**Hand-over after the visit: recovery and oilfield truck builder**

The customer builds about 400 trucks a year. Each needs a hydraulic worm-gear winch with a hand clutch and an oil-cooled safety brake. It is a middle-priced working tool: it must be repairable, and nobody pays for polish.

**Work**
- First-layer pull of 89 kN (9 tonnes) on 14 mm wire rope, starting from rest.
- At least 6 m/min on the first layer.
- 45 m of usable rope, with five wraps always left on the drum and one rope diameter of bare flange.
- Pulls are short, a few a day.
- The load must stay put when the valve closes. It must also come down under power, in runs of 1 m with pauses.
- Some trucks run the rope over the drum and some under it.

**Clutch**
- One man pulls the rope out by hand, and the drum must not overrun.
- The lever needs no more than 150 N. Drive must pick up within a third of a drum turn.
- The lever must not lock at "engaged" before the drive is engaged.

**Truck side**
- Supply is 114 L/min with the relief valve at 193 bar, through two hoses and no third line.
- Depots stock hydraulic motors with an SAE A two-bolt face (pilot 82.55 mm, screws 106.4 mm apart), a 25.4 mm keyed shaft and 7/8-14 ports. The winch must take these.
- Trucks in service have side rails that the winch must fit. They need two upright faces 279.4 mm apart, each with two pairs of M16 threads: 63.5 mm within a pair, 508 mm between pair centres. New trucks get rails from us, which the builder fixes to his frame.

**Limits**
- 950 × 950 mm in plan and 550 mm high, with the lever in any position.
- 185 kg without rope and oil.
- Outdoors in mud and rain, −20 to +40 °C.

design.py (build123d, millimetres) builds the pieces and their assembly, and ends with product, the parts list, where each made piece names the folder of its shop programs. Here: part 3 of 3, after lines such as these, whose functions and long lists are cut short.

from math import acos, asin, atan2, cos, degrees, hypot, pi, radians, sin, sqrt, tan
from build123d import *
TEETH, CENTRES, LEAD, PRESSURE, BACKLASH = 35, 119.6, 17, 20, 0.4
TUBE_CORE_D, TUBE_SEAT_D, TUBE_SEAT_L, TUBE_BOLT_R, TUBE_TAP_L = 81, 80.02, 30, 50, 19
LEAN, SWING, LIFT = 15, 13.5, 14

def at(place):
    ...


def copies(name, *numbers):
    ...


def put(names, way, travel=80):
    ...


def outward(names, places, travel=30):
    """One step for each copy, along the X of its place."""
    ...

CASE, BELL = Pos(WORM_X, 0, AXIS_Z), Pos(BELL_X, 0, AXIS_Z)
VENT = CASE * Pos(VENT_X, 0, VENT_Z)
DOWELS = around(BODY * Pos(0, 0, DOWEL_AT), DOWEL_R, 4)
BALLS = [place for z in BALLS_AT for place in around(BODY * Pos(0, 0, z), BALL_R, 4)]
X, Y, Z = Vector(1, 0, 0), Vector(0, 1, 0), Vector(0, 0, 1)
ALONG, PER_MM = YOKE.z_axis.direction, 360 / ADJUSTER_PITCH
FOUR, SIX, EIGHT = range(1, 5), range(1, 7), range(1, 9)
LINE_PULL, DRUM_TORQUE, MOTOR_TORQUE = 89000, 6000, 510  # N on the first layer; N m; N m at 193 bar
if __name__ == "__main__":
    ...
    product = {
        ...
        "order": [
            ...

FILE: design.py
            put(["Tube gasket-2"], Y, 110), put(["Brake housing-1"], Y, 110), put(copies("Tube screw", *range(7, 13)), Y, 130),
            {"put": ["Hub key-1"], "path": [[10, 0, 0], [0, 125, 0]]}, put(["Brake hub-1"], Y, 120), put(copies("Brake ball", 1, 2), Y),
            *[put([name], Y) for name in ("Cam plate-1", "Brake disc-1", "Middle plate-1", "Brake disc-2", "Middle plate-2", "Brake disc-3", "Pressure plate-1", "Brake gasket-1")],
            # With the spring free, the leaf's whole thickness is still on the cover's pins; the plate's lugs keep its holes in line with them
            {"group": "lid", "steps": [{"put": ["Brake cover-1"]}, put(copies("Pin washer", 1, 2), Y), put(copies("Pin screw", 1, 2), Y),
                                       *[put([name], -Y) for name in ("Brake spring-1", "Leaf spring-1")]]},
            put(["@lid"], Y), put(copies("Brake cover washer", *SIX), Y), put(copies("Brake cover screw", *SIX), Y),
            {"group": "adjuster", "steps": [{"put": ["Adjusting screw-1"]}, put(["Jam nut-1"], -Y), put(["Thread seal-1"], -Y)]}, put(["@adjuster"], Y),
            put(["Bearing shim-1"], -Y), put(["Tube gasket-1"], -Y), {"group": "adapter", "steps": [{"put": ["Motor adapter-1"]}, put(["Oil seal-1"], Y)]},
            put(["@adapter"], -Y), put(copies("Tube screw", *SIX), -Y, 120), *[{"put": [f"Input key-{n}"], "path": [[x, 0, 0], [0, -80, 0]]} for n, x in ((1, 10), (2, -10))],
            {"group": "coupling", "steps": [{"put": ["Coupling-1"]}, put(["Coupling pin-1"], Z)]}, put(["@coupling"], -Y),
            put(["Adapter plate-1"], -Y), put(copies("Plate screw", *SIX), -Y), put(["Motor-1", "Motor shaft-1"], -Y),
            {"put": ["Motor screw-1"], "path": [[0, -31, 0], [60, 0, 0]]}, {"put": ["Motor screw-2"], "path": [[0, -31, 0], [0, 0, -60]]},
            *[put(copies(name, 1, 2), -X) for name in ("Drag spring", "Drag disc", "Drag shoe")],
            {"group": "drum", "steps": [{"put": ["Drum-1"]}, put(["Drum bush-1"], X), put(["Plain bush-1"], -X), put(["Grease nipple-1"], -Z)]},
            put(["@drum"], -X, 560), *outward(copies("Dowel", *FOUR), DOWELS), put(["Clutch body-1"], -X, 170), put(copies("Clutch screw", *EIGHT), -X, 170),
            *outward(copies("Clutch ball", *EIGHT), BALLS), put(["Locking ring-1"], -X, 150), put(copies("Clutch spring", *FOUR), -X, 110),
            {"group": "retainer", "steps": [{"put": ["Retainer plate-1"]}, put(copies("Roll pin", *FOUR), X)]},
            put(["@retainer"], -X, 90), put(copies("Retainer screw", *FOUR), -X), put(["Spacer-1"], -X), put(["Retaining ring-1"], -X),
            {"group": "yoke", "steps": [{"put": ["Yoke-1"]}, put(["Weld nut-1"], -ALONG), put(["Yoke pin-1"], Y, 30), put(["Yoke pin-2"], -Y, 30), put(["Yoke nut-1"], -Y), put(["Yoke nut-2"], Y)]},
            put(["@yoke"], Z, 160),
            {"group": "bell", "steps": [{"put": ["Clutch housing-1"]}, put(["Plain bush-2"], X, 160), put(["Grease nipple-2"], -X)]},
            put(["@bell"], -X, 160), put(["Stem-1"], ALONG),  # the stem steers the yoke's eyes on to the pivots
            put(["Pivot screw-1"], -Y), put(["Pivot screw-2"], Y), put(["Stem nut-1"], ALONG, 140), put(["Handle-1"], ALONG, 120),
            put(["Latch pin-1"], -Y),
            put(["Handle spring-1"], ALONG, 100), put(["Stem washer-1"], ALONG), put(["Stem screw-1"], ALONG),
            put(["Shift plate-1"], ALONG, 140), put(copies("Shift plate screw", *FOUR), Z, 30), put(["Boot-1"], ALONG, 140), put(["Knob-1"], ALONG),

            put(["Front angle-1"], -Y, 30), put(copies("Frame washer", *FOUR), -Y), put(copies("Frame screw", *FOUR), -Y),
            put(["Rear angle-1"], Y, 30), put(copies("Frame washer", *range(5, 9)), Y), put(copies("Frame screw", *range(5, 9)), Y),
            put(["Plug-2"], -Z, 30), put(["Reducer-1"], Z), put(["Relief fitting-1"], Z), put(["Rope puck-1"], Y, 70),
        ],
        "show": [
            {"move": {"motor": 90 * TEETH}, "seconds": 2.5, "steady": True},
            {"move": {"lift": LIFT}, "seconds": 0.3}, {"move": {"shift": SWING}, "seconds": 0.5}, {"move": {"lift": 0}, "seconds": 0.3},
            {"move": {"freespool": 360}, "seconds": 1.5},
            {"move": {"lift": LIFT}, "seconds": 0.3}, {"move": {"shift": 0}, "seconds": 0.5}, {"move": {"lift": 0}, "seconds": 0.3},
        ],
        "carries": [{"on": ["Drum-1"], "newtons": LINE_PULL, "way": [0, 1, 0]}],
        "spec": {
            "loads": [{"joint": "wind", "newton_metres": DRUM_TORQUE}],
            "work": [{"drive": "motor", "by": "motor", "out": "wind", "travel": 360 / TEETH, "newtons": 1000 * DRUM_TORQUE, "rated": 1000 * MOTOR_TORQUE},
                     {"drive": "shift", "by": "hand", "out": "ring", "travel": 15}],
            "flows": [{"of": "gear oil", "bar": 0.3, "in": at(VENT * Pos(0, 0, -14)), "out": at(CASE * Pos(0, 0, -CENTRES - TUBE_CORE_D / 2 - 3)), "bore": 8}],
            "grams": 166000,
            "mates": [["Motor-1", "7/8-14"]],
        },

        "stands": False,
        "mounted": ["Front angle-1", "Rear angle-1"],
    }
